Subject: ocean gliders for shelf surveys, 60 a year

Hello,

We measure temperature and salinity over continental shelves, for weeks at a time and without a ship. We need an underwater glider: an unmanned, winged vehicle that sinks and rises by changing its buoyancy, and so travels forward. We would take 60 a year.

It works in the sea from the surface down to 200 m. On one set of batteries it must cover 500 km at an average of 0.3 m/s through the water, and the batteries must travel by air as ordinary cargo. Much of the shelf is shallow, so it has to change from sinking to rising within 10 m of depth. Now and then it must run level at one depth for an hour. Between dives it takes a position fix and reports by satellite. If the electronics or the main supply fail, it must still come up.

It carries 4 kg of our own sensors inside, and leaving them out must not upset its weight or balance. Our pumped CTD goes outside: 214 mm long, with a base curved for a 220 mm body and two stems, 166 mm apart, that seal in 18 mm bores. Our sites range from 1020 to 1028 kg/m³, and crews must trim for that without opening the pressure hull.

Ready for sea it may weigh 65 kg and measure 2.2 m in length and 1.15 m across the wings, which must come off for the van. A davit lifts it by one point, and the crew lifts the tail by hand with up to 250 N. Our vacuum tool needs a 7/16-20 port in a flat face 25 mm across.

We know you as a small machine shop with no composite lay-up, and hard steel moulds are out of the question at this volume.

Regards

---

**How much water, and how fast**

The CTD's base settles the body at 220 mm. A hull of that diameter, long enough for the batteries, displaces about 55.8 litres. The glider must therefore weigh 55.8 x 1.025 = 57.2 kg to be neutral, and every part competes for that.

I plan for a glide angle of 26 degrees. A dive to 200 m and back then covers 400 / tan 26 = 820 m, and 500 km takes about 610 dives. Moving 980 cc makes the glider 490 cc heavy or light, or 4.9 N. Along the path that leaves 4.9 x sin 26 = 2.1 N of thrust. At 0.3 m/s forward this drives a body with a drag coefficient of up to 1.0 on its frontal area, and a clean hull with swept wings should stay well below that.

There are two ways to change the volume. A small hydraulic pump can push oil into an outside bladder, which suits great depth but needs a reservoir, valves and the bladder. Or a large piston can move sea water directly. On a mean diameter of 119 mm, 200 m of sea pushes with 2.01 MPa x 11,120 mm² = 22.4 kN. One ball screw can carry that, so I take the piston. At 1000 m the force would be five times as great and the choice would go the other way.

The piston is 114 mm in a 124 mm bore. A rolling diaphragm closes the gap, so the pump has no sliding seal for silt to wear. The 90 W motor, a 394:1 gearbox and a 32 x 6 screw give 0.105 N m x 394 x 0.68 x 0.9 x 2π / 6 mm = 26.5 kN, 1.18 times the need. The thrust bearing is rated at 34 kN and the nut at 38 kN. With a load factor of 1.2 the nut lasts (38 / 26.9)³ = 2.8 million turns, or 190,000 deep strokes; the bearing sets the limit, with (34 / 26.9)³ = 2.0 million, or 138,000. Ball screws run backwards under load, so a latching brake holds the motor without current.

Four 7075 columns carry the force from the thrust plate back to the nose cap. At 14 N m each M8 end is preloaded to 14 / (0.2 x 0.008) = 8.7 kN. The sea's pull of 5.6 kN and the bending from the yoke need 7.7 kN to keep its shoulder shut; friction scatters by more than that margin, so the torque must be set by trials on sample joints. On 36.6 mm² the preload is 240 MPa, about half of yield. A yoke sliding on two of the columns keeps the nut from turning.

**Pitch comes mostly from the pump**

Amidships the pump would only change the weight. In the nose it also tips the glider: half a kilogram of water about 670 mm ahead of the middle, less 2 kg of piston parts moving 44 mm the other way, gives some 250 kg mm. With the centre of gravity 7 mm low, the righting moment is 57 x 7 = 400 kg mm, so the pump alone gives about 32 degrees. A sliding battery of about 9 kg, with ±25 mm of travel, sets anything from roughly 4 to 50 degrees. These are static estimates for the trim tank.

The battery is a ring round the pump's motor, so the two share one length of hull. An M8 lead screw moves it. The drive gives 370 N, and the battery standing on end weighs about 90 N. The screw locks itself and needs no brake.

**The hull, and how it opens**

Carbon tube is out without lay-up. In 6061 a plain wall that fits the seal bore is 8.4 mm thick. I bore the two hull tubes out to 3 mm between lands and ribs, which saves about 6.3 kg, more than the whole payload. Hoop stress there is 2.01 x 110 / 3 = 74 MPa. Buckling decides: I estimate 51 bar for the aft tube, 1.9 times the load after a quarter is taken off for out-of-roundness.

Screws round every joint would mean many holes and a slow battery change. Instead one tie rod draws the sections together on double O-rings. It stands 31 mm off centre, behind the vacuum port, so one opening serves key and vacuum tool. At depth the sea holds the joints shut.

Alkaline C cells may fly as ordinary cargo; lithium would carry further but may not. Twenty-four packs average about 12 V as they run down, and so hold 24 x 12 V x 8 Ah = 2.3 kWh. Twelve slide in the nose section and twelve lie low in the aft hull, under the electronics tray.

The science bay sits close to the centre of buoyancy. Eight brass bars of 0.5 kg lie in opposite pairs round its middle and come out as sensors go in. For water density, steel discs, 27 g each in water, stack on studs under the dome and the cowling, both outside the pressure hull.

**The flooded tail**

A rudder steers; rolling the battery as well would load it with a second drive. Its motor lies in the end of a 316 tube that also serves as the crew's handle. Lifting with 250 N, 209 mm behind the flange, gives 52 N m, or 87 MPa on a 19 x 4 tube that yields at 205.

For level runs a folding propeller is driven through a closed can by magnets, so its drive needs no shaft seal. It has 0.13 N m at 600 rpm, about 8 W. An air bladder lifts the tail at the surface, and the antenna stands inside the fin.

For emergencies a spring-loaded weight hangs on a wire that a small current dissolves. A 9 V reserve pack can fire it, and a counter does so when the processor has been silent for two minutes.

**What sixty a year asks of the shapes**

The end caps, hull tubes and bay rings are turned from 6061 tube and bar, drilled and anodised. Dome, fin, rudder and wing rails are printed in PA12, since they carry no pressure. The cowling is rotationally moulded in HDPE, which wants an even 3 mm wall and rounded ends. The wings are routed from 5 mm phenolic sheet, the tray is folded 5052, and many small wet parts are 316. Motors, ball screw, diaphragm, bearings, gears, cells, modems, sensors and connectors are bought.

**Cables and assembly**

The pump is built and wired on the nose cap. The forward hull slides over it, then the battery goes in. Latching feed-throughs in the bay's end plates carry the leads, with loops that let the sections come 250 mm apart. The aft section comes complete with boards and tail wiring, is plugged in 150 mm short of home, and a funnel guides the tie rod. Release, cowling, fin and wings follow. For new batteries the crew unscrews the rod and draws the sections apart.

**Against the brief**

- 200 m: the pump's force is met, 26.5 against 22.4 kN; the hull is to be pressure tested.
- 500 km: to be tested. At 105 W for 49 s a dive, pumping takes 0.87 kWh, which leaves 3.1 W for all else. The draw of boards and sensors, and the cells' loss in cold water, must be set against that before release.
- 0.3 m/s, the level run, the position fix and satellite contact: to be tested at sea.
- Turning within 10 m: met by calculation at 0.3 m/s forward, where it sinks at 0.15 m/s. A full stroke takes 88 / 1.8 = 49 s at 15 V, or about 7 m at that rate, and some 49 x 15 / 9 = 82 s when the ten cells of a pack are down to 9 V, or about 12 m; but the glider stops sinking half-way through it, after about 6 m. Faster dives are to be tested.
- Coming up after a failure: not met yet, and to be tested. The weight frees 0.85 kg against 0.50 kg of excess with the pump full, so a leak of more than 0.35 kg would defeat it. Two minutes of silence and seven for the wire let the glider sink another 80 m at 0.15 m/s, and further in a faster dive, which can take it past 200 m, and nothing backs up the emergency circuit itself. Before release, a second counter with alkaline cells of its own, apart from the main board, must be able to fire the wire. Hull, pump and seals must also be proved by then for the depth that the steepest dive allowed, with the pump full, reaches in those nine minutes: 280 m or more. For the counter it has yet to be worked out how it is armed, how a dead main board is kept from holding it back, and where it stands on the full tray; the model doesn't have it or its cells yet.
- 4 kg of sensors: met while their centre lies in the middle of the bay, as that of the bars does. The CTD: met by a 220 mm shell, 243 mm long, with two 18 mm bores 166 mm apart.
- 1020 to 1028 kg/m³: met. It takes 280 g off or 170 g on; 16 discs are fitted and there is room for 34.
- Air cargo: met with alkaline cells.
- Mass 57 kg of 65, length 1.92 m of 2.2 with the blades folded, span 1.004 m of 1.15: met. Each wing comes off with one screw taken out and another slackened.
- One-point lift: met at rest for the eye, 570 N against some 2.3 kN for a DIN 580 M10; what a moving ship and water caught in the tail add is to be worked out. So is the moment of the hanging ends on the joints, which the tie rod's 940 N keep from gaping up to 940 x 0.105 = 99 N m, though one edge loses its pressure from about 38 N m on; then it is to be tested. On the fore bay ring alone the eye would stand about 130 mm ahead of the middle, and the glider would hang tail down. So the saddle spans both bay rings and carries the eye amidships, over the centre of gravity. Its screws are 259 mm apart, and 570 x 259 / 4 = 36.9 N m bends it with 78 MPa, a third of its yield. In 316 it would weigh 0.6 kg; milled from 6061 and thinned towards its feet it weighs 0.2 kg. In water that is about one trim disc more than a short steel saddle, and five of the 16 discs are to spare. The eye is screwed in with sealant, which keeps the sea out of its thread.
- Tail lift: met for the boom, and by calculation for the aft joint, where 250 x 0.263 = 66 N m, less a little for the tail's own weight, stand against those 99. As one edge of the joint is unloaded by then, its tightness under the lift is to be tested.
- Vacuum port: met, 7/16-20 in a flat spot face 25 mm across.
- Tooling: met, with no hard steel moulds and no lay-up.

The weak spots are my own trades. Phenolic wings are far less stiff and strong than carbon. The pump has only 18% in hand at full depth. The brass bars contain some lead, which must be declared, though they stay in the dry bay.

design.py (build123d, millimetres) builds the pieces and their assembly, and ends with product, the parts list, where each made piece names the folder of its shop programs. Its other words: bodies: what moves as one, the first standing still; joins: how the copies of a body hold; joints: a tree, each at 0 in the pose drawn; stops: copies that meet at the end of a range; couples: gears, screws, belts and cables; cables: drawn only; order: each copy with the way it comes from, and how far; show: about six seconds of the product at work; beside: lies by the product; slings: cloth or cord fast to two bodies; yearly: how many are made in a year; spec: the ratings, loads, sizes and flows of such a product; drives: what moves each axis; tools: tool points with their payload; balances: it walks, flies, swims or balances; unit: two parts of one bought reducer or screw. Part 1 of 5:

FILE: design.py
"""Pieces are drawn in the hull's frame: x to starboard, y up, z aft along the centre line.
A station is a distance aft of the nose tip. Tail sizes count from the cowling's front edge."""

import math
from dataclasses import dataclass

from build123d import *


# ---------------------------------------------------------------- kinds of feature

AFT, FORE, UP, DOWN, STARBOARD, PORT = (0, 0, 1), (0, 0, -1), (0, 1, 0), (0, -1, 0), (1, 0, 0), (-1, 0, 0)
INCH = 25.4
UNC6, UNF10, UNC4, UNF716 = 3.5, 4.83, 6.35, 11.11  # major diameters of 6-32, 10-32, 1/4-20 and 7/16-20
PITCH = {2: 0.4, 3: 0.5, 4: 0.7, 5: 0.8, 6: 1, 8: 1.25, 10: 1.5, UNC6: INCH / 32, UNF10: INCH / 32, UNC4: INCH / 20, UNF716: INCH / 20}
DRILL_POINT, LEAD_IN = 118, 60


@dataclass
class Holes:
    """Holes of one size. spots: (mouth, way in) of each. kind: drill, ream, tap, or flat (flat-bottomed)."""

    spots: list
    d: float
    depth: float
    kind: str = "drill"
    blind: bool = False
    pitch: float = 0
    head: tuple = ()  # counterbore: diameter, depth
    sink: float = 0  # diameter of a 90 degree countersink
    lead: float = 0  # diameter of a 60 degree lead-in for an O-ring

    def __post_init__(self):
        if self.kind == "tap":
            self.pitch = self.pitch or PITCH[self.d]

    @property
    def drill_d(self):
        return round((self.d - self.pitch) * 20 + 0.01) / 20 if self.kind == "tap" else self.d

    @property
    def drill_depth(self):
        return self.depth + 2 * self.pitch * self.blind

    def section(self):
        r, core = self.d / 2, self.drill_d / 2
        if self.head:
            mouth = [(self.head[0] / 2, 0), (self.head[0] / 2, self.head[1]), (r, self.head[1])]
        elif self.lead:
            mouth = [(self.lead / 2, 0), (r, (self.lead / 2 - r) / math.tan(math.radians(LEAD_IN / 2)))]
        else:
            mouth = [(self.sink / 2, 0), (r, self.sink / 2 - r)] if self.sink else [(r, 0)]
        run_out = [(core, self.depth), (core, self.drill_depth)] if self.blind and self.pitch else []
        point = core / math.tan(math.radians(DRILL_POINT / 2)) if self.blind and self.kind != "flat" else 0
        return [(0, 0), *mouth, (r, self.depth), *run_out, (0, self.drill_depth + point)]

    def seats(self, lift=0):
        """Where the head of a screw bears in each hole."""
        sunk = self.head[1] if self.head else 0
        return [Plane(Vector(p) + Vector(way) * (sunk - lift), z_dir=-Vector(way)).location for p, way in self.spots]

    def threads(self):
        return [thread(self.d, p, tuple(Vector(p) + Vector(way) * self.depth), self.pitch, male=False) for p, way in self.spots]


@dataclass
class Turned:
    """A turned shape. outside, inside: (radius, z) with z rising; a third number is the radius of an arc to that point. grooves: (from z, to z, root radius)."""

    outside: list
    inside: list = ()
    grooves: list = ()


def polar(r, angle):
    return r * math.cos(math.radians(angle)), r * math.sin(math.radians(angle))


def circle_of(count, r, first=0):
    return [polar(r, first + k * 360 / count) for k in range(count)]


def corners(x, y, about=(0, 0)):
    return [(about[0] + a * x, about[1] + b * y) for a, b in ((1, 1), (-1, 1), (-1, -1), (1, -1))]


def axial(points, z, way=AFT):
    return [((x, y, z), way) for x, y in points]


def radial(angles, r, z):
    return [((*polar(r, a), z), (*polar(-1, a), 0)) for a in angles]


def along(way, *points):
    return [(p, way) for p in points]


def mirrored(half):
    """A whole outline from its starboard half."""
    return [*half, *[(-p[0], *p[1:]) for p in reversed(half)]]


def thread(d, start, end, pitch=0, male=True):
    ends = [[0, 0, e] if isinstance(e, (int, float)) else list(e) for e in (start, end)]
    return {"male": male, "d": d, "pitch": pitch or PITCH[d], "from": ends[0], "to": ends[1]}


def outline(points, plane=Plane.XY):
    """A polygon; a third number rounds that corner."""
    with BuildSketch() as sketch:
        Polygon(*[p[:2] for p in points], align=None)
        for u, v, radius in (p for p in points if len(p) == 3):
            fillet(sketch.vertices().sort_by_distance((u, v, 0))[0], radius)
    face = sketch.sketch.face()
    return plane * (face if face.normal_at().Z > 0 else -face)


def discs(*circles):
    """The outline that a band takes round circles (x, y, radius), listed anticlockwise."""
    edges, touches = [], []
    for (x0, y0, r0), (x1, y1, r1) in zip(circles, circles[1:] + circles[:1]):
        angle = math.degrees(math.atan2(y1 - y0, x1 - x0) - math.acos((r0 - r1) / math.hypot(x1 - x0, y1 - y0)))
        touches.append(angle)
        edges.append(Edge.make_line(Vector(x0, y0) + polar(r0, angle), Vector(x1, y1) + polar(r1, angle)))
    for k, (x, y, r) in enumerate(circles):
        start, sweep = touches[k - 1], (touches[k] - touches[k - 1]) % 360
        edges.append(Edge.make_three_point_arc(*[Vector(x, y) + polar(r, start + sweep * f) for f in (0, 0.5, 1)]))
    face = Face(Wire(edges))
    return face if face.normal_at().Z > 0 else -face


def disc(d):
    return Face(Wire.make_circle(d / 2))


def half_section(outside, inside=()):
    """The face between an outer and an inner profile, or the axis, to be revolved about z."""
    inside = list(inside) or [(0, outside[0][1]), (0, outside[-1][1])]
    with BuildSketch(Plane.XZ) as sketch:
        with BuildLine():
            for profile in (outside, inside):
                for a, b in zip(profile, profile[1:]):
                    RadiusArc(a[:2], b[:2], b[2]) if len(b) == 3 else Line(a[:2], b)
            for end in (0, -1):
                if outside[end][:2] != inside[end][:2]:
                    Line(outside[end][:2], inside[end][:2])
        make_face()
    return sketch.sketch


def turn(shape):
    """Revolves a turned shape into the open part, and cuts its grooves."""
    revolve(half_section(shape.outside, shape.inside), Axis.Z)
    top = max(p[0] for p in shape.outside) + 1
    for z0, z1, root in shape.grooves:
        revolve(half_section([(top, z0), (top, z1)], [(root, z0), (root, z1)]), Axis.Z, mode=Mode.SUBTRACT)


def drill(*sets):
    """Cuts sets of holes from the open part."""
    for holes in sets:
        tool = Solid.revolve(outline(holes.section(), Plane.XZ), 360, Axis.Z)
        with Locations(*[Plane(p, z_dir=way).location for p, way in holes.spots]):
            add(tool, mode=Mode.SUBTRACT)


def rod(d, z0, z1, x=0, y=0, mode=Mode.ADD):
    """A cylinder along z in the open part."""
    with Locations((x, y, (z0 + z1) / 2)):
        Cylinder(d / 2, abs(z1 - z0), mode=mode)


def block(xs, ys, zs, mode=Mode.ADD):
    """A box between limits in the open part."""
    with Locations(tuple(sum(s) / 2 for s in (xs, ys, zs))):
        Box(*[abs(b - a) for a, b in (xs, ys, zs)], mode=mode)


def steps(*lengths):
    """A stepped profile from (diameter, from z, to z)."""
    return [p for d, z0, z1 in lengths for p in ((d / 2, z0), (d / 2, z1))]


def broken(r, z0, z1, c=0.5):
    """An outer profile of one radius with both ends chamfered; a negative c gives a bore's."""
    return [(r - c, z0), (r, z0 + abs(c)), (r, z1 - abs(c)), (r - c, z1)]


def level(z):
    return Plane.XY.offset(z)


PLAN = Plane(origin=(0, 0, 0), x_dir=STARBOARD, z_dir=DOWN)  # sketches in x and z, seen from below
SIDE = Plane(origin=(0, 0, 0), x_dir=AFT, z_dir=PORT)  # sketches in z and y, seen from port


# ---------------------------------------------------------------- hull sizes

R = 110
BORE_R = 101.6  # 8 in seal bore for 2-265 O-rings
Z_DOME, Z_FORE, Z_BAY, Z_AFT, Z_CAP, Z_COWL = 92, 200, 685, 960, 1465, 1485
SPIGOT_R, SPIGOT_BORE_R, SPIGOT = BORE_R - 0.1, 96, 22
SEAL_ID, SEAL_CORD = 196.44, 3.53  # O-ring 2-265
GROOVE_R, GROOVE_W, GROOVES_AT = 98.8, 4.8, (7, 15)
NOTCH_R = 6  # half-moon notches for the separator tool
ROD_AT = (31, 0)  # the tie rod, in line with the vacuum port, which stands clear of the tail tube
MARK_W, MARK_DEPTH, MARK_LENGTH = 1.5, 0.4, 10  # index marks on top, at the joints
KEEL_PIN_R, KEEL_PIN_D, KEEL_PIN_LENGTH = 106, 3, 12  # a dowel clocks each joint
RECESS_R, RECESS_RAMP = 107, 10  # the tubes are bored out to a wall of 3 between lands and ribs


def seal_grooves(shoulder, way, places=GROOVES_AT):
    return [(shoulder + way * s - GROOVE_W / 2, shoulder + way * s + GROOVE_W / 2, GROOVE_R) for s in places]


def recess(z0, z1):
    return [(BORE_R, z0), (RECESS_R, z0 + RECESS_RAMP), (RECESS_R, z1 - RECESS_RAMP), (BORE_R, z1)]


def hull_tube(length, recesses):
    return Turned(broken(R, 0, length), [(BORE_R + 0.8, 0), (BORE_R, 2), *[p for profile in recesses for p in profile], (BORE_R, length - 2), (BORE_R + 0.8, length)])


def keel_pin_seat(z, way, depth=KEEL_PIN_LENGTH / 2 + 0.5, blind=True):
    return Holes(axial([(0, -KEEL_PIN_R)], z, way), KEEL_PIN_D - 0.02, depth, "ream", blind)


def keel_pin_holes(length, keel=270):
    place = [polar(KEEL_PIN_R, keel)]
    return Holes(axial(place, 0) + axial(place, length, FORE), KEEL_PIN_D + 0.2, KEEL_PIN_LENGTH / 2 + 1, blind=True, sink=KEEL_PIN_D + 1)


def end_marks(length):
    return [(-MARK_W, MARK_LENGTH), (length - MARK_LENGTH, length + MARK_W)]


BAND = 16  # what shows of a stiffener ring
BAY = Z_AFT - Z_BAY
FORE_LENGTH, AFT_LENGTH, SHELL_LENGTH = Z_BAY - Z_FORE, Z_CAP - Z_AFT, BAY - 2 * BAND
# The lands carry the seals and the batteries' lobes. The weakest tube, the aft one, buckles at 51 bar: 1.9 times the sea at 200 m, after a quarter off for out-of-roundness.
FORE_RECESSES, AFT_RECESSES = [(26, 187), (253, 394)], [(26, 136), (142, 250), (256, 355), (361, 462)]
SHELL_LAND_R = 105  # the bay's wall is 5 where the CTD's stems pass
SHELL_STEPS = [(BORE_R, 13), (SHELL_LAND_R, 19), (SHELL_LAND_R, 54), (RECESS_R, 58)]
SHELL_RECESS = [*SHELL_STEPS, *[(r, SHELL_LENGTH - z) for r, z in reversed(SHELL_STEPS)]]
FORE_HULL, AFT_HULL = [hull_tube(length, [recess(*span) for span in spans]) for length, spans in ((FORE_LENGTH, FORE_RECESSES), (AFT_LENGTH, AFT_RECESSES))]
BAY_SHELL = hull_tube(SHELL_LENGTH, [SHELL_RECESS])

# ---------------------------------------------------------------- nose sizes

NOSE_ELLIPSE = 215  # half length of the ellipse that the dome follows
DOME_R, DOME_WALL, DOME_PORT_D = 90.2, 2.5, 22
Z_LIP, LIP_R, Z_DOME_SCREWS = 70, 78, 77
DOME_SCREW_ANGLES = (0, 90, 180, 270)
DOME_HOLES = Holes(radial(DOME_SCREW_ANGLES, LIP_R + 8, Z_DOME_SCREWS), 3.8, 9, head=(6.2, 6))

STROKE, OVERRUN = 44, 2  # each way to the end switches: 980 cc on the diaphragm's mean diameter of 119; the stops lie beyond
PUMP_STOP = STROKE + OVERRUN
Z_CYLINDER, Z_PISTON, CYLINDER_R, PISTON_R = 123, 143, 62, 57
RETAINER_FRONT = -5
Z_FRONT_STOP = Z_PISTON + RETAINER_FRONT - PUMP_STOP
FLANGE_R, FLANGE_T, BOLT_R = 85, 10, 76
COLUMNS = circle_of(4, BOLT_R, 45)
CYLINDER_BOLTS = circle_of(4, BOLT_R, 15) + circle_of(4, BOLT_R, 75)
HEAD_BOLTS = circle_of(12, 57, 15)
PENETRATOR_AT, PENETRATOR_GROOVE, NOSE_PROBE_AT = polar(70, 240), (7, 9.8, 0.75), (0, -90)
Z_NOSE_FLOOR = Z_CYLINDER + 3
NOSE_RECESS = [(SPIGOT_BORE_R, Z_NOSE_FLOOR), (104.5, 179, -301), (104.5, 186), (SPIGOT_BORE_R, Z_FORE - 3)]  # leaves a skin of 4.5
# Blind holes lighten the cap between its bolts, but not at the penetrator and the leak probe
NOSE_POCKETS = Holes(axial([polar(78.5, a) for a in range(0, 360, 30) if a not in (240, 270)], Z_NOSE_FLOOR, FORE), 22, 23, blind=True)
NOSE_CAP = Turned(
    [(LIP_R - 0.5, Z_LIP), (LIP_R, Z_LIP + 0.5), (LIP_R, Z_DOME), (DOME_R, Z_DOME), (R, Z_FORE, -306), (SPIGOT_R, Z_FORE), (SPIGOT_R, Z_FORE + SPIGOT - 1), (SPIGOT_R - 1, Z_FORE + SPIGOT)],
    [(48.5, Z_LIP), (48, Z_LIP + 0.5), (48, Z_FRONT_STOP), (CYLINDER_R, Z_FRONT_STOP), (CYLINDER_R, Z_CYLINDER - 0.5), (CYLINDER_R + 0.5, Z_CYLINDER), (FLANGE_R, Z_CYLINDER), (FLANGE_R, Z_NOSE_FLOOR - 0.5), (FLANGE_R + 0.5, Z_NOSE_FLOOR),
     *NOSE_RECESS, (SPIGOT_BORE_R, Z_FORE + SPIGOT - 0.5), (SPIGOT_BORE_R + 0.5, Z_FORE + SPIGOT)],
    seal_grooves(Z_FORE, 1))
CAP_NOTCHES, NOSE_MARKS = [(R - 1, 0, Z_FORE), (1 - R, 0, Z_FORE)], [(Z_FORE - MARK_LENGTH, Z_FORE + MARK_W)]
CAP_FRONT_HOLES = [Holes(axial(HEAD_BOLTS, Z_LIP), 4, 12, "tap", True), Holes(axial([PENETRATOR_AT], Z_LIP), 6, 10, "tap", True), Holes(axial([PENETRATOR_AT], Z_LIP), 5, 27, blind=True)]
CAP_AFT_HOLES = [Holes(axial(COLUMNS, Z_CYLINDER, FORE), 8, 19, "tap", True), Holes(axial(CYLINDER_BOLTS, Z_CYLINDER, FORE), 6, 13, "tap", True),
                 Holes(axial([PENETRATOR_AT], Z_CYLINDER, FORE), 5, 28, blind=True), Holes(axial([NOSE_PROBE_AT], Z_NOSE_FLOOR, FORE), 4, 8, "tap", True), keel_pin_seat(Z_FORE, FORE)]
CAP_SIDE_HOLES = Holes(radial(DOME_SCREW_ANGLES, LIP_R, Z_DOME_SCREWS), UNC6, 9.5, "tap", True)

HEAD_T, NOSE_ANODE_AT = 10, (0, 36)  # the pump head counts from the cap's front face
PUMP_HEAD = Turned([(12.5, -24), (13, -23.5), (13, -HEAD_T), (63.5, -HEAD_T), (64, 0.5 - HEAD_T), (64, 0), (47.9, 0), (47.9, 2.5), (47.4, 3)], [(7, -24), (7, 3)])
HEAD_POCKETS, HEAD_POCKET_D, HEAD_POCKET_DEPTH = circle_of(3, 33, 30), 34, 5
# Sea ballast: discs of 27 g in water are stacked on two studs under the dome, 7 to a stud at most, and on two under the cowling, 10 to a stud
DISC_D, DISC_T, DISC_HOLE_D, STUD_D, NOSE_STUD_LENGTH, TAIL_STUD_LENGTH, NOSE_DISCS, TAIL_DISCS = 32, 5, 6.6, 6, 50, 70, 5, 3
TRIM_DISC = Turned(broken(DISC_D / 2, 0, DISC_T), steps((DISC_HOLE_D, 0, DISC_T)))
NOSE_STUD_HOLES, NOSE_STUD_IN = Holes(axial(HEAD_POCKETS[:2], HEAD_POCKET_DEPTH - HEAD_T), STUD_D, HEAD_T + 3 - HEAD_POCKET_DEPTH, "tap"), 8
HEAD_HOLES = [Holes(axial(HEAD_BOLTS, -HEAD_T), 4.5, HEAD_T), Holes(axial([NOSE_ANODE_AT], -HEAD_T), 4, HEAD_T + 3, "tap"), NOSE_STUD_HOLES]

GLIDE_ANGLE = 26  # the altimeter looks straight down in a dive
BRACKET_T, BRACKET_BEND_R, BRACKET_W, BRACKET_FOOT, BRACKET_BEND_Y, SHELF = 2, 2, 42, -61, -33, 44
BRACKET_BOLTS = HEAD_BOLTS[8:10]
ALTIMETER_AT, ALTIMETER_BOLTS = 25, corners(14, 14)
# The shelf's upper face; its y runs out along the shelf from the end of the bend.
SHELF_PLANE = Plane((0, BRACKET_BEND_Y + polar(BRACKET_BEND_R + BRACKET_T, GLIDE_ANGLE)[0], polar(BRACKET_BEND_R + BRACKET_T, GLIDE_ANGLE)[1] - BRACKET_BEND_R - BRACKET_T), x_dir=STARBOARD, z_dir=(0, *polar(1, GLIDE_ANGLE)))

# ---------------------------------------------------------------- pump sizes

DIAPHRAGM_T, DIAPHRAGM_R, FOLD = 1, 66.5, 26
# The ball screw's tip runs on through the piston, in the rod's hollow nose; the retainer is a closed cap on that nose.
ROD_NOSE_D, ROD_NOSE_PITCH, ROD_BORE_D, RETAINER_FLOOR, RETAINER_BACK = 40, 1.5, 33, -18.5, -0.8
RETAINER = Turned([(23.5, -22), (24, -21.5), (24, RETAINER_FRONT), (53.5, RETAINER_FRONT), (54, RETAINER_FRONT + 0.5), (54, RETAINER_BACK - 0.5), (53.5, RETAINER_BACK)],
                  [(0, -22), (0, RETAINER_FLOOR), (ROD_NOSE_D / 2 - 0.75, RETAINER_FLOOR), (ROD_NOSE_D / 2 - 0.75, -15), (ROD_NOSE_D / 2, -15), (ROD_NOSE_D / 2, RETAINER_BACK)])
RETAINER_THREAD, RETAINER_FLATS, RETAINER_FLATS_TO = thread(ROD_NOSE_D, -15, RETAINER_BACK, ROD_NOSE_PITCH, male=False), 46, -13
PISTON_HEAD, PISTON_HOLE_R, PISTON_WALL, CYLINDER_LENGTH, BARREL_R = 10, ROD_NOSE_D / 2 + 0.1, 3, 75, CYLINDER_R + 3
PISTON = Turned([(PISTON_R - 2, 0), (PISTON_R, 2, -2), (PISTON_R, 55.5), (PISTON_R - 0.5, 56)], [(PISTON_HOLE_R, 0), (PISTON_HOLE_R, PISTON_HEAD), (PISTON_R - PISTON_WALL, PISTON_HEAD), (PISTON_R - PISTON_WALL, 56)])
CYLINDER = Turned([(FLANGE_R - 0.55, 0), (FLANGE_R - 0.05, 0.5), (FLANGE_R - 0.05, FLANGE_T), (BARREL_R, FLANGE_T), (BARREL_R, CYLINDER_LENGTH - 0.5), (BARREL_R - 0.5, CYLINDER_LENGTH)],
                  [(DIAPHRAGM_R + 0.5, 0), (DIAPHRAGM_R + 0.5, 0.8), (CYLINDER_R + 0.5, 0.8), (CYLINDER_R, 1.3), (CYLINDER_R, CYLINDER_LENGTH - 0.5), (CYLINDER_R + 0.5, CYLINDER_LENGTH)])
CYLINDER_HOLES = [Holes(axial(CYLINDER_BOLTS, FLANGE_T, FORE), 6.6, FLANGE_T), Holes(axial(COLUMNS, FLANGE_T, FORE), 8.4, FLANGE_T), Holes(axial([PENETRATOR_AT], FLANGE_T, FORE), 5, FLANGE_T)]

# Ball screw 32 x 6, its nut with eight circuits: 38 kN dynamic against the sea's 22.4 at 200 m, which gives 190,000 deep strokes. Its thrust bearing, a 51305, is rated 34 kN.
SCREW_D, SCREW_BORE_D, LEAD, PUMP_RATIO = 32, 20, 6, 394
NUT_D, NUT_BODY, NUT_FLANGE_D, NUT_FLATS, NUT_FLANGE_T = 50, 63, 80, 62, 12
THRUST_BEARING, THRUST_WASHER_T = (25, 52, 18), 5
Z_ROD, ROD_LENGTH, ROD_NOSE, NUT_SEAT_R = Z_PISTON + PISTON_HEAD, 128, -24, NUT_D / 2 + 0.03
NUT_FLOOR = ROD_LENGTH - NUT_BODY - 1
NUT_BOLTS = [polar(32.5, side + a) for side in (90, 270) for a in (-45, 0, 45)]  # DIN 69051-5 flange for a 32 mm screw
ROD_WAIST = [(28, 4), (20.5, 22), (20.5, 42), (28, NUT_FLOOR - 4)]
PISTON_ROD = Turned([(ROD_NOSE_D / 2 - 1, ROD_NOSE), (ROD_NOSE_D / 2, ROD_NOSE + 1), (ROD_NOSE_D / 2, 0), (27.5, 0), (28, 0.5), *ROD_WAIST, (28, 98), (38, 113), (38, ROD_LENGTH - 0.5), (37.5, ROD_LENGTH)],
                    [(ROD_BORE_D / 2, ROD_NOSE), (ROD_BORE_D / 2, NUT_FLOOR - 18), (NUT_SEAT_R, NUT_FLOOR), (NUT_SEAT_R, ROD_LENGTH - 0.5), (NUT_SEAT_R + 0.5, ROD_LENGTH)])
ROD_HOLES, ROD_THREAD = Holes(axial(NUT_BOLTS, ROD_LENGTH, FORE), 6, 11.5, "tap", True), thread(ROD_NOSE_D, ROD_NOSE, -9, ROD_NOSE_PITCH)
Z_NUT = Z_ROD + ROD_LENGTH
Z_YOKE, YOKE_T = Z_NUT + NUT_FLANGE_T, 16
# The nut stops on the screw's own collar, so that the drive's force stays within the screw; the collar also backs the thrust bearing's washer.
Z_SCREW_COLLAR, SCREW_COLLAR_D = Z_YOKE + PUMP_STOP, 42
Z_THRUST = Z_SCREW_COLLAR + YOKE_T + 1
STROKE_POT_AT, PITCH_POT_AT, HARNESS_X = (34, 0), (-11, 50), -34
YOKE_EDGE, YOKE_WEB = 42, 8.5
YOKE_OUTLINE = [(*COLUMNS[0], 12), (0, 0, YOKE_EDGE), (*COLUMNS[2], 12), (0, 0, YOKE_EDGE)]
YOKE_HOLES = [Holes(axial(NUT_BOLTS, YOKE_WEB, FORE), 6.6, YOKE_WEB), Holes(axial(COLUMNS[::2], YOKE_T, FORE), 16, YOKE_T, "ream", sink=17), Holes(axial([STROKE_POT_AT], YOKE_WEB, FORE), 4, YOKE_WEB, "tap"),
              Holes(axial(circle_of(2, 53, 45), YOKE_T, FORE), 20, YOKE_T)]
YOKE_BORE_D, YOKE_RECESS_D = THRUST_BEARING[1] + 1, 77  # the bore passes over the thrust bearing; the recess hides the screws' heads
# A magnet in the yoke's edge works two reed switches, which are clamped on a free column. Each closes before the magnet is level with it, and so stands that much beyond the stroke's end.
SWITCH_ANGLE, SWITCH_SIZE, SWITCH_REACH, YOKE_MAGNET, YOKE_MAGNET_Z = 315, (40, 18, 6), 6, (4, 2), 7
MAGNET_HOLE = Holes(radial([SWITCH_ANGLE], YOKE_EDGE, YOKE_MAGNET_Z), YOKE_MAGNET[0] + 0.1, YOKE_MAGNET[1] + 0.3, "flat", True)
Z_SWITCHES = [Z_YOKE + YOKE_MAGNET_Z + s * (STROKE + SWITCH_REACH) for s in (-1, 1)]
BUSH_LENGTH = YOKE_T - 1
YOKE_BUSH = Turned(broken(8.02, 0, BUSH_LENGTH), broken(6.1, 0, BUSH_LENGTH, -0.5))
COLUMN_LENGTH = Z_THRUST - Z_CYLINDER - FLANGE_T
COLUMN = Turned([(3.2, -26), (4, -25.2), (4, 0), (5.7, 0), (6, 0.3), (6, COLUMN_LENGTH - 0.5), (5.5, COLUMN_LENGTH)])
COLUMN_THREAD, COLUMN_HOLE = thread(8, -26, -5), Holes(axial([(0, 0)], COLUMN_LENGTH, FORE), 8, 19, "tap", True)
# The flats lie between the cap's mouth and the yoke's travel. 14 N m on them preloads a column with 8.7 kN; 7.7 keep its shoulder shut at 200 m.
COLUMN_AF, COLUMN_FLATS = 10, (94, 106)

THRUST_T, THRUST_BOSS, GEAR_FLANGE_T = 14, 28, 10
FRAME_R, FRAME_W, RAIL_Y, RAIL_SECTION = 41, 54, 33.5, (18, 12)  # the frame passes through the pitch battery
PITCH_Y = 72
# The pitch motor's lead runs forward in a groove on the channel and through the thrust plate, so that the battery slides on and off over it.
LEAD_WAY_X, LEAD_WAY_Y, LEAD_WAY_W = -6, 12.5, 3
COLUMN_EDGE = COLUMNS[0][0] + 11
THRUST_HALF = [(COLUMN_EDGE, -COLUMN_EDGE, 11), (COLUMN_EDGE, -42, 8), (46, -22, 12), (46, 22, 12), (COLUMN_EDGE, 42, 8), (COLUMN_EDGE, COLUMN_EDGE, 11), (17, COLUMN_EDGE, 8), (17, 90, 4)]
THRUST_OUTLINE = [(HARNESS_X + 3, y / 2, r) if (x, abs(y)) == (-46, 22) else (x, y, r) for x, y, r in mirrored(THRUST_HALF)]  # the harness passes on the port side
FLANGE_BOLTS, GEARBOX_BOLTS, RAILS_AT = corners(18, 29), circle_of(4, 21.5, 45), [(0, RAIL_Y), (0, -RAIL_Y)]
CHANNEL_BOLTS = corners(11.5, 10)
SOUNDER_AT, SOUNDER_SIZE, MODULE_PITCH = (4, -60), (12, 36, 70), 26  # the altimeter's transceiver stands ahead of the plate
SOUNDER_BOLTS = [(SOUNDER_AT[0] + s * MODULE_PITCH / 2, SOUNDER_AT[1]) for s in (1, -1)]
THRUST_SEAT, RADIAL_SEAT = 7, 5
# The thrust bearing's housing washer has play, and centres itself on the balls.
THRUST_SEAT_D = THRUST_BEARING[1] + 0.4
THRUST_FRONT_HOLES = [Holes(axial([(x, y + PITCH_Y) for x, y in CHANNEL_BOLTS], 0), 3.4, THRUST_T), Holes(axial([(LEAD_WAY_X, PITCH_Y + LEAD_WAY_Y)], 0), 4, THRUST_T, sink=5),
                      Holes(axial([PITCH_POT_AT, STROKE_POT_AT], 0), 10, THRUST_T, "tap", pitch=1)]
THRUST_AFT_HOLES = [Holes(axial([(0, 0)], THRUST_BOSS, FORE), 28, THRUST_BOSS, "flat"), Holes(axial([(0, 0)], THRUST_BOSS, FORE), 31.98, RADIAL_SEAT, "ream", sink=33), Holes(axial(COLUMNS, THRUST_T, FORE), 8.4, THRUST_T),
                    Holes(axial(FLANGE_BOLTS, THRUST_BOSS, FORE), 6, 13, "tap", True), Holes(axial([(0, PITCH_Y)], THRUST_T, FORE), 11, THRUST_T), Holes(axial(SOUNDER_BOLTS, THRUST_T, FORE), 3.4, THRUST_T)]
Z_GEAR_FLANGE = Z_THRUST + THRUST_BOSS
Z_GEARBOX, GEARBOX_LENGTH, MOTOR_LENGTH, BRAKE_LENGTH = Z_GEAR_FLANGE + GEAR_FLANGE_T, 92, 71, 36
Z_SCREW_TIP, Z_SCREW_SHOULDER, Z_RADIAL = Z_NUT - NUT_BODY - PUMP_STOP, Z_THRUST + THRUST_SEAT - THRUST_BEARING[2], Z_GEAR_FLANGE - RADIAL_SEAT
GEAR_FLANGE_HOLES = [Holes(axial([(0, 0)], 0), 32.02, GEAR_FLANGE_T, "ream", sink=33), Holes(axial(GEARBOX_BOLTS, 0), 5.5, GEAR_FLANGE_T, head=(9, 5.5)), Holes(axial(RAILS_AT, 0), 6.6, GEAR_FLANGE_T, head=(11, 6.5)), Holes(axial(FLANGE_BOLTS, 0), 6.6, GEAR_FLANGE_T)]
GEARBOX_HOLES = Holes(axial(GEARBOX_BOLTS, 0), 5, 10, "tap", True)
RAIL_LENGTH = 218
RAIL_HOLES = Holes(axial([(0, 0)], 0) + axial([(0, 0)], RAIL_LENGTH, FORE), 6, 15, "tap", True)
Z_TIE_PLATE, TIE_PLATE_T, TIE_PLATE_W, SOCKET_AT, SOCKET_D, SOCKET_PITCH = Z_GEARBOX + RAIL_LENGTH, 8, 80, (-21, 4), 21, 30
SOCKET_BOLTS = [(0, SOCKET_PITCH / 2), (0, -SOCKET_PITCH / 2)]
TIE_PLATE_HOLES = [Holes(axial(RAILS_AT, TIE_PLATE_T, FORE), 6.6, TIE_PLATE_T), Holes(axial([ROD_AT], TIE_PLATE_T, FORE), 10, TIE_PLATE_T, "tap"), Holes(axial([(SOCKET_AT[0] + x, SOCKET_AT[1] + y) for x, y in SOCKET_BOLTS], TIE_PLATE_T, FORE), 3, TIE_PLATE_T, "tap")]
TIE_BOSS_LENGTH = 30
TIE_BOSS = Turned([(4, -16), (5, -15), (5, 0), (8.7, 0), (9, 0.3), (9, TIE_BOSS_LENGTH - 0.5), (8.5, TIE_BOSS_LENGTH)], grooves=[(-3, 0, 4)])
TIE_BOSS_THREAD, TIE_BOSS_HOLE = thread(10, -16, -3), Holes(axial([(0, 0)], TIE_BOSS_LENGTH, FORE), 8, 22, "tap", True, sink=14)

# ---------------------------------------------------------------- pitch drive and battery sizes

TRAVEL, PITCH_STOP, PITCH_LEAD = 25, 26, 1.25  # the potentiometer ends the travel short of the stops
Z_CHANNEL, CHANNEL_W, CHANNEL_H, CHANNEL_LENGTH, CHANNEL_WALL, NUT_T = Z_THRUST + THRUST_T, 30, 28, 120, 8, 10
NUT_ROOM_END = CHANNEL_WALL + NUT_T + 2 * PITCH_STOP  # the nut stops on both ends of its room
CHANNEL_ROOMS, ROOM_W, ROOM_DEPTH, ROOM_R = [(CHANNEL_WALL, NUT_ROOM_END), (NUT_ROOM_END + CHANNEL_WALL, CHANNEL_LENGTH - 6)], 18, 23, 3
CHANNEL_SLOTS, SLOT_SIZE = (24, 54, 96), (24, 8)
CHANNEL_FRONT_HOLES = [Holes(axial([(0, 0)], 0), 15.99, 5, "ream", sink=16.6), Holes(axial([(0, 0)], 0), 11, CHANNEL_WALL), Holes(axial(CHANNEL_BOLTS, 0), 3, 8, "tap", True)]
CHANNEL_AFT_HOLES = [Holes(axial([(0, 0)], CHANNEL_LENGTH, FORE), 15.99, CHANNEL_LENGTH - NUT_ROOM_END - 3, "ream", sink=16.6), Holes(axial([(0, 0)], CHANNEL_LENGTH, FORE), 11, CHANNEL_LENGTH - NUT_ROOM_END), Holes(axial(CHANNEL_BOLTS, CHANNEL_LENGTH, FORE), 3, 8, "tap", True)]
PITCH_SCREW = Turned([(2, -8), (2.5, -7.5), (2.5, 5), (3.2, 5), (4, 5.8), (4, NUT_ROOM_END + 2), (4.003, NUT_ROOM_END + 3), (4.003, NUT_ROOM_END + 8), (5, NUT_ROOM_END + 8), (5, NUT_ROOM_END + 9), (6, NUT_ROOM_END + 10), (6, CHANNEL_LENGTH - 1.5), (5.5, CHANNEL_LENGTH - 1)])
PITCH_SCREW_THREADS = [thread(5, -8, 0.5), thread(8, 5, NUT_ROOM_END + 1)]
PITCH_SCREW_BORE, PITCH_SCREW_SET = Holes(axial([(0, 0)], CHANNEL_LENGTH - 1, FORE), 4, 13, "ream", True), Holes(radial([270], 6, CHANNEL_LENGTH - 9), 3, 5, "tap")
BATTERY_SCREW_AT = (0, 50)
NUT_OUTLINE = mirrored([(17, 43 - PITCH_Y, 2), (17, -CHANNEL_H / 2 - 0.15, 1), (6, -CHANNEL_H / 2 - 0.15), (6, 7, 3)])  # its shoulders ride under the channel
NUT_NECK_R = 3
NUT_HOLES = [Holes(axial([(0, 0)], NUT_T, FORE), 8, NUT_T, "tap"), Holes(axial([(BATTERY_SCREW_AT[0], BATTERY_SCREW_AT[1] - PITCH_Y)], NUT_T, FORE), UNF10, NUT_T, "tap"), Holes(axial([(PITCH_POT_AT[0], PITCH_POT_AT[1] - PITCH_Y)], NUT_T, FORE), 4, NUT_T, "tap")]
MOTOR_PLATE_T, GEARMOTOR_BOLTS, GEARMOTOR_LENGTH = 4, circle_of(3, 9.5, 90), 68
GEARMOTOR_HOLES = Holes(axial(GEARMOTOR_BOLTS, 0), 2, 5, "tap", True)
MOTOR_PLATE_HOLES = [Holes(axial([(0, 0)], 0), 12.02, MOTOR_PLATE_T, "ream"), Holes(axial(GEARMOTOR_BOLTS, 0), 2.4, MOTOR_PLATE_T, sink=4.5), Holes(axial(CHANNEL_BOLTS, 0), 3.4, MOTOR_PLATE_T)]

CELL_D, CELL_LENGTH, CELL_RINGS, CELL_STEP = 26.2, 50, (56, 83), 18.5  # C cells, three outside and two inside to a pack
PACK_LENGTH, PACK_STEP = 2 * CELL_LENGTH, 3 * CELL_STEP
PACK_CELLS = [polar(CELL_RINGS[1], k * CELL_STEP) for k in (-1, 0, 1)] + [polar(CELL_RINGS[0], k * PACK_STEP / 4) for k in (1, -1)]
PITCH_PACKS, AFT_PACKS = [270 + (k - 2.5) * PACK_STEP for k in range(6)], [270 + (k - 1) * PACK_STEP for k in range(3)]
PITCH_LAYERS, AFT_LAYERS = 2, 4
SPACER_D, SPACER_R, LEAD_R = 8, 94, 90.5
PITCH_LEADS, AFT_LEADS = [[polar(LEAD_R, a + s * CELL_STEP / 2) for a in packs for s in (-1, 1)] for packs in (PITCH_PACKS, AFT_PACKS)]  # leads lie between the outer cells
PITCH_SPACER_ANGLES, AFT_SPACER_ANGLES = [270 + (k - 3) * PACK_STEP for k in range(7)], [270 + (k - 1.5) * PACK_STEP for k in range(4)]
FRONT_PLATE_T, END_PLATE_T, END_PLATE_R, END_PLATE_BORE, AFT_PLATE_BORE = 10, 6, 99, 42, 47  # each battery hangs on its front plate
VENT_AT, VENT_W, VENT_STEP, VENT_LENGTHS = (42, 53), 4.5, 7.5, (18, 28, 32, 28, 18)  # a round grille on each side of the pitch battery's rear plate
GLIDE_R = BORE_R - 0.5  # the lobes stay free when the hull shrinks at depth
TUNNEL = (34, 56.5, 90)  # width, from y, to y: the pitch drive passes here
Z_PITCH_NUT = Z_CHANNEL + CHANNEL_WALL + PITCH_STOP
Z_PITCH_PACK = Z_PITCH_NUT + NUT_T + FRONT_PLATE_T
Z_PITCH_END = Z_PITCH_PACK + PITCH_LAYERS * PACK_LENGTH
RING_WEB, RING_BOLT_R = 4, 86  # half the thickness of a stiffener ring's web, and the circle of its rods and posts
# Two posts take the aft battery's screws. It leans on the third, at the keel, while its hull is off.
BATTERY_POST_LENGTH, BATTERY_POSTS, AFT_PLATE_TOP = 50, [polar(RING_BOLT_R, a) for a in (0, 180, 270)], -3
BATTERY_POST = Turned([(2.4, -2 * RING_WEB), (UNC4 / 2, 0.8 - 2 * RING_WEB), (UNC4 / 2, 0), (5.2, 0), (5.5, 0.3), (5.5, BATTERY_POST_LENGTH - 0.5), (5, BATTERY_POST_LENGTH)], grooves=[(-2, 0, 2.35)])
POST_THREAD, POST_HOLE, POST_CROSS_HOLE = thread(UNC4, -2 * RING_WEB, -2), Holes(axial([(0, 0)], BATTERY_POST_LENGTH, FORE), UNC4, 15, "tap", True), Holes(radial([0], 5.5, 26), 4, 11)
Z_AFT_PACK = Z_AFT + RING_WEB + BATTERY_POST_LENGTH + FRONT_PLATE_T
Z_AFT_END = Z_AFT_PACK + AFT_LAYERS * PACK_LENGTH
PITCH_SPACERS, AFT_SPACERS = [[polar(SPACER_R, a) for a in angles] for angles in (PITCH_SPACER_ANGLES, AFT_SPACER_ANGLES)]
SPACER_HOLE_D, LEAD_HOLE_D = 4.5, 6
PITCH_FRONT_HOLES = [Holes(axial(PITCH_SPACERS, 0), SPACER_HOLE_D, FRONT_PLATE_T), Holes(axial([BATTERY_SCREW_AT], 0), 6, FRONT_PLATE_T)]
AFT_FRONT_HOLES = [Holes(axial(places, 0), d, FRONT_PLATE_T) for places, d in ((AFT_SPACERS, SPACER_HOLE_D), (AFT_LEADS, LEAD_HOLE_D), (BATTERY_POSTS[:2], 6.8))]
AFT_REAR_HOLES = Holes(axial(AFT_SPACERS, 0), SPACER_HOLE_D, END_PLATE_T)
PITCH_REAR_HOLES = [Holes(axial(places, 0), d, END_PLATE_T) for places, d in ((PITCH_SPACERS, SPACER_HOLE_D), (PITCH_LEADS, LEAD_HOLE_D))]


def spacer_holes(length):
    return Holes(axial([(0, 0)], 0) + axial([(0, 0)], length, FORE), 4, 12, "tap", True)


# ---------------------------------------------------------------- science bay sizes

GUARD_R, GUARD_T, GUARD_SEAT, GUARD_BOLTS = 86.5, 3, -RING_WEB, circle_of(4, 82, 45)
SHELL_SPIGOT, SHELL_GROOVE = 12, 5.5
STIFFENER = Turned([(SPIGOT_R - 1, -SPIGOT), (SPIGOT_R, 1 - SPIGOT), (SPIGOT_R, 0), *broken(R, 0, BAND), (SPIGOT_R, BAND), (SPIGOT_R, BAND + SHELL_SPIGOT - 1), (SPIGOT_R - 1, BAND + SHELL_SPIGOT)],
                   [(SPIGOT_BORE_R + 0.5, -SPIGOT), (SPIGOT_BORE_R, 0.5 - SPIGOT), (SPIGOT_BORE_R, -RING_WEB), (77, -RING_WEB), (77, RING_WEB), (92, RING_WEB), (92, BAND - 4), (SPIGOT_BORE_R, BAND - 1), (SPIGOT_BORE_R, BAND + SHELL_SPIGOT - 0.5), (SPIGOT_BORE_R + 0.5, BAND + SHELL_SPIGOT)],
                   seal_grooves(0, -1) + seal_grooves(BAND, 1, [SHELL_GROOVE]))
SADDLE_ANGLES, RING_NOTCHES = (76, 104), [(*polar(R - 1, a), 0) for a in (13, 167)]
# Four rods draw the rings onto the shell with 1.5 kN each: the bay stays shut to 630 N m, and the glider hangs on its eye with less than 150
BAY_RODS, BAY_ROD_LENGTH, GUARD_NOTCH_R = [polar(RING_BOLT_R, keel + s * 22.5) for keel in (90, 270) for s in (-1, 1)], 300, 6.5
RING_FACE_HOLES = [Holes(axial(GUARD_BOLTS, GUARD_SEAT), 4, 2 * RING_WEB, "tap"), Holes(axial(BATTERY_POSTS, GUARD_SEAT), UNC4, 2 * RING_WEB, "tap"), Holes(axial(BAY_RODS, GUARD_SEAT), 4.5, 2 * RING_WEB)]
RING_PIN_SEAT, RING_MARKS = keel_pin_seat(BAND, FORE, BAND, blind=False), [(-MARK_W, BAND + MARK_W)]
RING_SIDE_HOLES = [Holes(radial((0, 180), R, BAND / 2), UNF10, 11.5, "tap", True), Holes(radial(SADDLE_ANGLES, R, BAND / 2), 5, 11, "tap", True)]
# Each guard plate has two unlike feed-throughs, one for the harness and one for the pitch battery, with a latching plug on both sides.
GUARD_SOCKETS, SOCKET_WINDOWS, PLUG_OUT, PLUG_IN = [(-22, -18), (-8, -44)], [(28, 12), (18, 10)], 18, 22
GUARD_SOCKET_BOLTS = [[(s * (width / 2 + 5), 0) for s in (1, -1)] for width, _ in SOCKET_WINDOWS]
SCIENCE_BOARD, SCIENCE_BOARD_Y, SCIENCE_POST = (92, 54), 29, 20
SCIENCE_BOLTS, SCIENCE_NOTCH = [(15, 22), *corners(41, 22)[1:]], (21, 19.5)  # one corner is cut away for the guide tube
GUARD_VENTS, GUARD_VENT_D = circle_of(16, 66, 11.25), 5.5
ROLL_WEIGHT_R, ROLL_ANGLE = 63, 55  # to starboard of the keel, against the weight of the CTD
ROLL_WEIGHT_AT = polar(ROLL_WEIGHT_R, 270 + ROLL_ANGLE)
GUARD_TAPPED = Holes(axial([(x + u, y + v) for (x, y), bolts in zip(GUARD_SOCKETS, GUARD_SOCKET_BOLTS) for u, v in bolts], 0), 3, GUARD_T, "tap")
Z_FORE_GUARD, Z_AFT_GUARD = Z_BAY + GUARD_SEAT - GUARD_T, Z_AFT - GUARD_SEAT
GUIDE_LENGTH, GUIDE_NECK_D, GUIDE_THREAD_LENGTH = BAY - 2 * GUARD_SEAT, 14, 8
GUIDE_END = GUIDE_LENGTH + GUARD_T + GUIDE_THREAD_LENGTH
GUIDE_TUBE = Turned([(6.5, -GUARD_T), (GUIDE_NECK_D / 2, 0.5 - GUARD_T), (GUIDE_NECK_D / 2, 0), (8, 0), (8, GUIDE_LENGTH), (GUIDE_NECK_D / 2, GUIDE_LENGTH), (GUIDE_NECK_D / 2, GUIDE_END - 0.5), (6.5, GUIDE_END)],
                    broken(5.5, -GUARD_T, GUIDE_END, -0.5))
GUIDE_THREAD = thread(GUIDE_NECK_D, GUIDE_LENGTH + 2, GUIDE_END, 1)
FUNNEL_THROAT, FUNNEL_LENGTH = 10, 34  # it catches the tie rod 18 off line
FUNNEL = Turned([(10.5, 0), (11, 0.5), (11, FUNNEL_THROAT + 2), (22, FUNNEL_LENGTH - 3), (22, FUNNEL_LENGTH)], [(GUIDE_NECK_D / 2, 0), (GUIDE_NECK_D / 2, FUNNEL_THROAT), (20.5, FUNNEL_LENGTH)])
FUNNEL_THREAD = thread(GUIDE_NECK_D, 0, FUNNEL_THROAT, 1, male=False)
# With its 4 kg of ballast the glider weighs the 57.2 kg of sea water that 55.8 litres displace, and its centre lies 7 under the centre of buoyancy.
# The eight bars lie in opposite pairs round the bay's middle, so that sensors replace them without a change of trim
BALLAST_SECTION, BALLAST_AT = (15, 14), [GUARD_VENTS[k + half] for k in (0, 1, 3, 4) for half in (0, 8)]
BALLAST_HOLES = Holes(axial([(0, 0)], 0) + axial([(0, 0)], GUIDE_LENGTH, FORE), 5, 11, "tap", True)

ROLL_WEIGHT_OUTLINE, ROLL_WEIGHT_T = mirrored([(16, -74, 8), (40, -63, 4), (30, -53, 4)]), 45
ROLL_WEIGHT_HOLE = Holes(axial([(0, -ROLL_WEIGHT_R)], 0), 6, 16, "tap", True)

CTD_ANGLE, CTD_POSTS, CTD_STEMS, CTD_STEM_D, CTD_PORT_D, CTD_SEAL_R = 215, (-72, 72), (-83, 83), 16, 18, 106.5
# The shell is drawn with the CTD's ports along x.
SHELL_HOLES = Holes([spot for s in CTD_STEMS for spot in radial([0], R, SHELL_LENGTH / 2 + s)], CTD_PORT_D, 11, "ream", lead=CTD_PORT_D + 2.4)
SHELL_PIN_HOLES = keel_pin_holes(SHELL_LENGTH, 270 - CTD_ANGLE)
PAD_W, PAD_FACE = 28, 100  # a pad inside the shell gives each CTD nut a flat seat
PAD_HOLE = Holes(along(UP, (0, 0, 0)), CTD_PORT_D + 0.2, SHELL_LAND_R - PAD_FACE + 1)

# The saddle spans both rings, so that the eye stands over the centre of gravity. It narrows and thins from the eye to its feet
SADDLE_T, SADDLE_HALF_ANGLE, SADDLE_PAD, EYE_Z = 5, 20, (28, 11), BAY / 2
SADDLE_PLAN = mirrored([(40, -1), (40, BAND), (10, 30, 6), (17, EYE_Z - 16), (17, EYE_Z + 16), (10, BAY - 30, 6), (40, BAY - BAND), (40, BAY + 1)])
SADDLE_SIDE = [(-1, -10), (BAY + 1, -10), (BAY + 1, 6), (BAY - 30, 6), (EYE_Z, 12), (30, 6), (-1, 6)]  # z, y
SADDLE_HOLES = Holes([((x, y - R, z), way) for station in (BAND / 2, BAY - BAND / 2) for (x, y, z), way in radial(SADDLE_ANGLES, R + SADDLE_T, station)], 5.5, SADDLE_T + 1, sink=11.2)
EYE_HOLE = Holes(along(DOWN, (0, SADDLE_PAD[1], EYE_Z)), 10, SADDLE_PAD[1] + 1, "tap")

# Rails and wings count x from the hull's skin.
WING_RAIL_SECTION, WING_RAIL_BEVEL = [(-1.5, -16), (19, -6, 2), (19, 6, 2), (-1.5, 16)], 20
WING_T = 5
WING_SLOT, WING_SLOT_W, WING_HOOK_AT, WING_LOCK_AT = (7, 52, 252), WING_T + 0.2, (13, 66), (13, 225)
TRIM_D, TRIM_T, TRIM_POCKETS = 20, 5, [BAY / 2 + (k - 2.5) * 42 for k in range(6)]  # wide webs carry the wing in nylon
TRIM_WEIGHT = Turned(broken(TRIM_D / 2, 0, TRIM_T))
WING_RAIL_HOLES = Holes(along(PORT, (20, 0, BAND / 2), (20, 0, BAY - BAND / 2)), 5.2, 21, head=(8.6, 14))
# Two screws across the slot draw its cheeks onto the wing's root.
WING_SCREW_SEAT, WING_NUT_AF = 5.4, 7
WING_SCREW_HOLES = Holes(along(DOWN, *[(x, 12, z) for x, z in (WING_HOOK_AT, WING_LOCK_AT)]), 4.3, 24, head=(8, 12 - WING_SCREW_SEAT))
WING_ROOT, WING_TIP, SWEEP, ROOT_LE, ROOT_CHORD, TIP_CHORD, WING_BEVEL = 19.5, 392, 45, 98, 153, 100, 1.5
TIP_LE = ROOT_LE + (WING_TIP - WING_ROOT) * math.tan(math.radians(SWEEP))
WING_EDGES = [((WING_ROOT, ROOT_LE), (WING_TIP, TIP_LE)), ((WING_TIP, TIP_LE + TIP_CHORD), (WING_ROOT, ROOT_LE + ROOT_CHORD))]
WING_OUTLINE = [(7.3, 55, 2), (WING_ROOT, 55, 2), (*WING_EDGES[0][0], 4), (*WING_EDGES[0][1], 3), (*WING_EDGES[1][0], 2), (*WING_EDGES[1][1], 2), (WING_ROOT, 236, 4), (7.3, 236, 2)]
WING_LOCK_D = 4.5

# ---------------------------------------------------------------- tray and tie rod sizes

Z_TRAY, TRAY_LENGTH, TRAY_W, TRAY_Y, TRAY_T, TRAY_LIP, TRAY_NOSE = 1020, 470, 160, 12, 2, 16, 36  # TRAY_Y: its underside
TRAY_LIP_HOLES, TRAY_LIP_HOLE_AT, TRAY_LIP_HOLE_D = [TRAY_NOSE + 12 + 18 * k for k in range(24)], 10, 4.3
# The compass stands on a bracket from the port lip, under the hull's crown: 120 from the fuse and the main switch, and 90 from the nearest cells.
COMPASS_BOLTS, COMPASS_Y, STAND_T, STAND_W, STAND_KNEE, STAND_END, STAND_BEND = TRAY_LIP_HOLES[8:10], 80, 2, 34, 44, 20, 45
Z_COMPASS = sum(COMPASS_BOLTS) / 2
BOARD_T, BOARD_POST, BOARD_W, BOARD_CORNER_R, BOARD_HOLE_D = 1.6, 18, 136, 3, 3.2
MAIN_BOARD_Z, MAIN_BOARD_LENGTH, COMMS_BOARD_Z, COMMS_BOARD_LENGTH = 170, 280, 380, 90
MAIN_BOLTS, COMMS_BOLTS = [(x, y) for x in (-62, 62) for y in (-115, 0, 115)] + [(-3, 133), (-18, -126)], corners(62, 39)
TRAY_POSTS = [(x, MAIN_BOARD_Z - y) for x, y in MAIN_BOLTS] + [(x, COMMS_BOARD_Z + y) for x, y in COMMS_BOLTS]
BLOCK_W, BLOCK_Y, BLOCK_POST, BLOCK_BOLT_X = 27, (-7, 7), 5, 9
FRONT_BLOCK_Z, FRONT_BLOCK_LENGTH, AFT_BLOCK_Z, AFT_BLOCK_LENGTH = 40, 44, 305, 20
FRONT_BLOCK_BOLTS, AFT_BLOCK_BOLTS = corners(BLOCK_BOLT_X, 15), [(BLOCK_BOLT_X, 0), (-BLOCK_BOLT_X, 0)]
BLOCK_POSTS = [(ROD_AT[0] + x, z + y) for z, bolts in ((FRONT_BLOCK_Z, FRONT_BLOCK_BOLTS), (AFT_BLOCK_Z, AFT_BLOCK_BOLTS)) for x, y in bolts]
# The blocks' screws go through the tray into a spine, which spreads the moment of the rod's pull, 940 N at 1.7 N m.
SPINE_SECTION, SPINE_Z = (30, 8), FRONT_BLOCK_Z - FRONT_BLOCK_LENGTH / 2
SPINE_LENGTH = AFT_BLOCK_Z + AFT_BLOCK_LENGTH / 2 - SPINE_Z
SPINE_HOLES = Holes(along(UP, *[(x - ROD_AT[0], -SPINE_SECTION[1] / 2, z - SPINE_Z) for x, z in BLOCK_POSTS]), 4, SPINE_SECTION[1], "tap")
SATELLITE_AT, RADIO_AT, RECOMBINER_AT, BEACON_AT, RESISTOR_AT = (-26, 380), (28, 380), (-26, 90), (-42, 250), (61, 228)  # on the tray
AIR_PUMP_AT, RESERVE_AT, DESICCANT_AT = (-12, 250), (-12, 160), (-66, 112)  # under it
UPPER_UNIT_BOLTS, LOWER_UNIT_BOLTS = [[(x, z + s * MODULE_PITCH / 2) for x, z in units for s in (-1, 1)] for units in ((SATELLITE_AT, RADIO_AT, RECOMBINER_AT, BEACON_AT, RESISTOR_AT), (AIR_PUMP_AT, RESERVE_AT))]
TRAY_WINDOWS, TRAY_WINDOW_D = [(-14, 322), (0, 430)], 20  # cable ways
TRAY_EYE, TRAY_EYE_D, TRAY_SLOT, TRAY_SLOT_SIZE = (-30, 34), 32, (-42, 315), (14, 40)  # open windows
# Where the plugs stand on the boards.
MAIN_PLUGS = {"aft battery": (-42, 120), "pitch battery": (-14, 120), "pump": (8, 120), "harness": (37, 120), "compass": (-48, 16), "resistor": (54, -14),
              "beacon": (-52, -44), "reserve": (-52, -100), "air pump": (-40, -126), "comms": (10, -126), "burn wire": (44, -126)}
COMMS_PLUGS = {"satellite": (-26, 36), "main": (10, 36), "radio": (42, 36), "switch": (-48, -34), "leak": (-34, -34), "thruster": (-20, -34), "rudder": (-2, -34), "antenna": (42, -12), "pressure": (48, -34)}
FLAT_CABLE = ("+15V", "+15V", "+15V", "+15V", "GND", "GND", "GND", "GND", "ON", "GND", "LINK_DOWN", "GND", "LINK_UP", "GND", "ARM", "", "", "", "GND", "GND")
PLUG_PIN_PITCH = 2.5  # JST XH
SCIENCE_PLUGS = {"ctd": (-26, 17), "harness": (-6, 17)}
CAP_FLOOR = 9
MOUNT_SIZE, MOUNT_BOLTS, MOUNT_CAP_BOLTS = (150, 14, 30), [(x, z) for x in (-66, 66) for z in (-23, -11)], [(50, TRAY_Y - 7), (-50, TRAY_Y - 7)]
MOUNT_ARCH = (39, 4, 7)  # half width, what is left above it, corner radius: it clears the tie rod's socket
MOUNT_HOLES = [Holes(axial([(x, y - TRAY_Y) for x, y in MOUNT_CAP_BOLTS], -MOUNT_SIZE[2]), 5.5, MOUNT_SIZE[2]), Holes(along(DOWN, *[(x, 0, z) for x, z in MOUNT_BOLTS]), 4, MOUNT_SIZE[1], "tap")]
TRAY_MOUNT_BOLTS = [(x, Z_COWL + CAP_FLOOR + z - Z_TRAY) for x, z in MOUNT_BOLTS]


def block_holes(length, bolts):
    return [Holes(axial([(0, 0)], length / 2, FORE), TIE_ROD_D + 0.2, length, sink=11), Holes(along(UP, *[(x, BLOCK_Y[0], z) for x, z in bolts]), 4.3, BLOCK_Y[1] - BLOCK_Y[0])]


TIE_ROD_D, Z_TIE_ROD, TIE_ROD_LENGTH, TIP_LENGTH, CROSS_PIN_D, COLLAR_LENGTH = 10, 720, 758, 88, 3, 12
Z_COLLARS = (Z_TRAY + FRONT_BLOCK_Z + FRONT_BLOCK_LENGTH / 2, Z_TRAY + AFT_BLOCK_Z - AFT_BLOCK_LENGTH / 2 - COLLAR_LENGTH - 0.5)
PIN_HOLE_D = CROSS_PIN_D - 0.02
TIE_PINS = [10, *[z + COLLAR_LENGTH / 2 - Z_TIE_ROD for z in Z_COLLARS], TIE_ROD_LENGTH - 6]
TIE_ROD_HOLES = [Holes(axial([(0, 0)], 0), 7, 20, blind=True), Holes([s for z in TIE_PINS for s in radial([90], TIE_ROD_D / 2, z)], PIN_HOLE_D, TIE_ROD_D, "ream")]
ROD_TIP = Turned([(2.8, -TIP_LENGTH), (4, 1.2 - TIP_LENGTH), (4, -38), (5, -35), (5, 0), (3.47, 0), (3.47, 17.5), (3, 18)])
ROD_TIP_THREAD, ROD_TIP_HOLE = thread(8, -TIP_LENGTH, -42), Holes(radial([90], 3.5, TIE_PINS[0]), PIN_HOLE_D, 7, "ream")
COLLAR = Turned(broken(8, 0, COLLAR_LENGTH), broken(TIE_ROD_D / 2 + 0.03, 0, COLLAR_LENGTH, -0.4))
COLLAR_HOLE = Holes(radial([90], 8, COLLAR_LENGTH / 2), PIN_HOLE_D, 16, "ream")
KEY_AF, SOCKET_DEPTH, SOCKET_LENGTH = 4.8, 12, 22  # takes a 3/16 in hexagon key
ROD_SOCKET = Turned(broken(7, 0, SOCKET_LENGTH), [(5.4, 0), (TIE_ROD_D / 2 + 0.03, 0.4), (TIE_ROD_D / 2 + 0.03, SOCKET_DEPTH), (KEY_AF / 2, SOCKET_DEPTH), (KEY_AF / 2, SOCKET_LENGTH)])
ROD_SOCKET_HOLE = Holes(radial([90], 7, SOCKET_DEPTH - 6), PIN_HOLE_D, 14, "ream")

# ---------------------------------------------------------------- tail sizes

CAP_BAND, CAP_FACE, CAP_BOSS, CAP_BOSS_R, COWL_SEAT_R = Z_COWL - Z_CAP, 27, 31, 44.5, 106.4
TUBE_D, TUBE_SHOULDER, TAIL = 32, 23, 315
AFT_CAP = Turned([(SPIGOT_R - 1, -CAP_BAND - SPIGOT), (SPIGOT_R, 1 - CAP_BAND - SPIGOT), (SPIGOT_R, -CAP_BAND), *broken(R, -CAP_BAND, 0), (COWL_SEAT_R, 0), (COWL_SEAT_R, 10), (COWL_SEAT_R - 2, 12), (100, 12), (79, CAP_FACE, -30), (CAP_BOSS_R, CAP_FACE), (CAP_BOSS_R, CAP_BOSS - 0.3), (CAP_BOSS_R - 0.3, CAP_BOSS)],
                 [(SPIGOT_BORE_R + 0.5, -CAP_BAND - SPIGOT), (SPIGOT_BORE_R, 0.5 - CAP_BAND - SPIGOT), (SPIGOT_BORE_R, CAP_FLOOR - 6), (SPIGOT_BORE_R - 6, CAP_FLOOR), (15, CAP_FLOOR), (15, TUBE_SHOULDER), (TUBE_D / 2 + 0.04, TUBE_SHOULDER), (TUBE_D / 2 + 0.04, CAP_BOSS - 1), (TUBE_D / 2 + 0.6, CAP_BOSS)],
                 seal_grooves(-CAP_BAND, -1))
CAP_THREAD = thread(30, CAP_FLOOR, TUBE_SHOULDER, 1.5, male=False)
BOOM_D, BOOM_WALL, BOOM_LOW, BOOM_Y, BOOM_BEND_R, BOOM_BEND, BOOM_START, BOOM_FIRST = 19, 4, 60, 94, 38, 36, 15, 31
BOOM_SLANT = (BOOM_Y - BOOM_LOW - 2 * BOOM_BEND_R * (1 - math.cos(math.radians(BOOM_BEND)))) / math.sin(math.radians(BOOM_BEND))
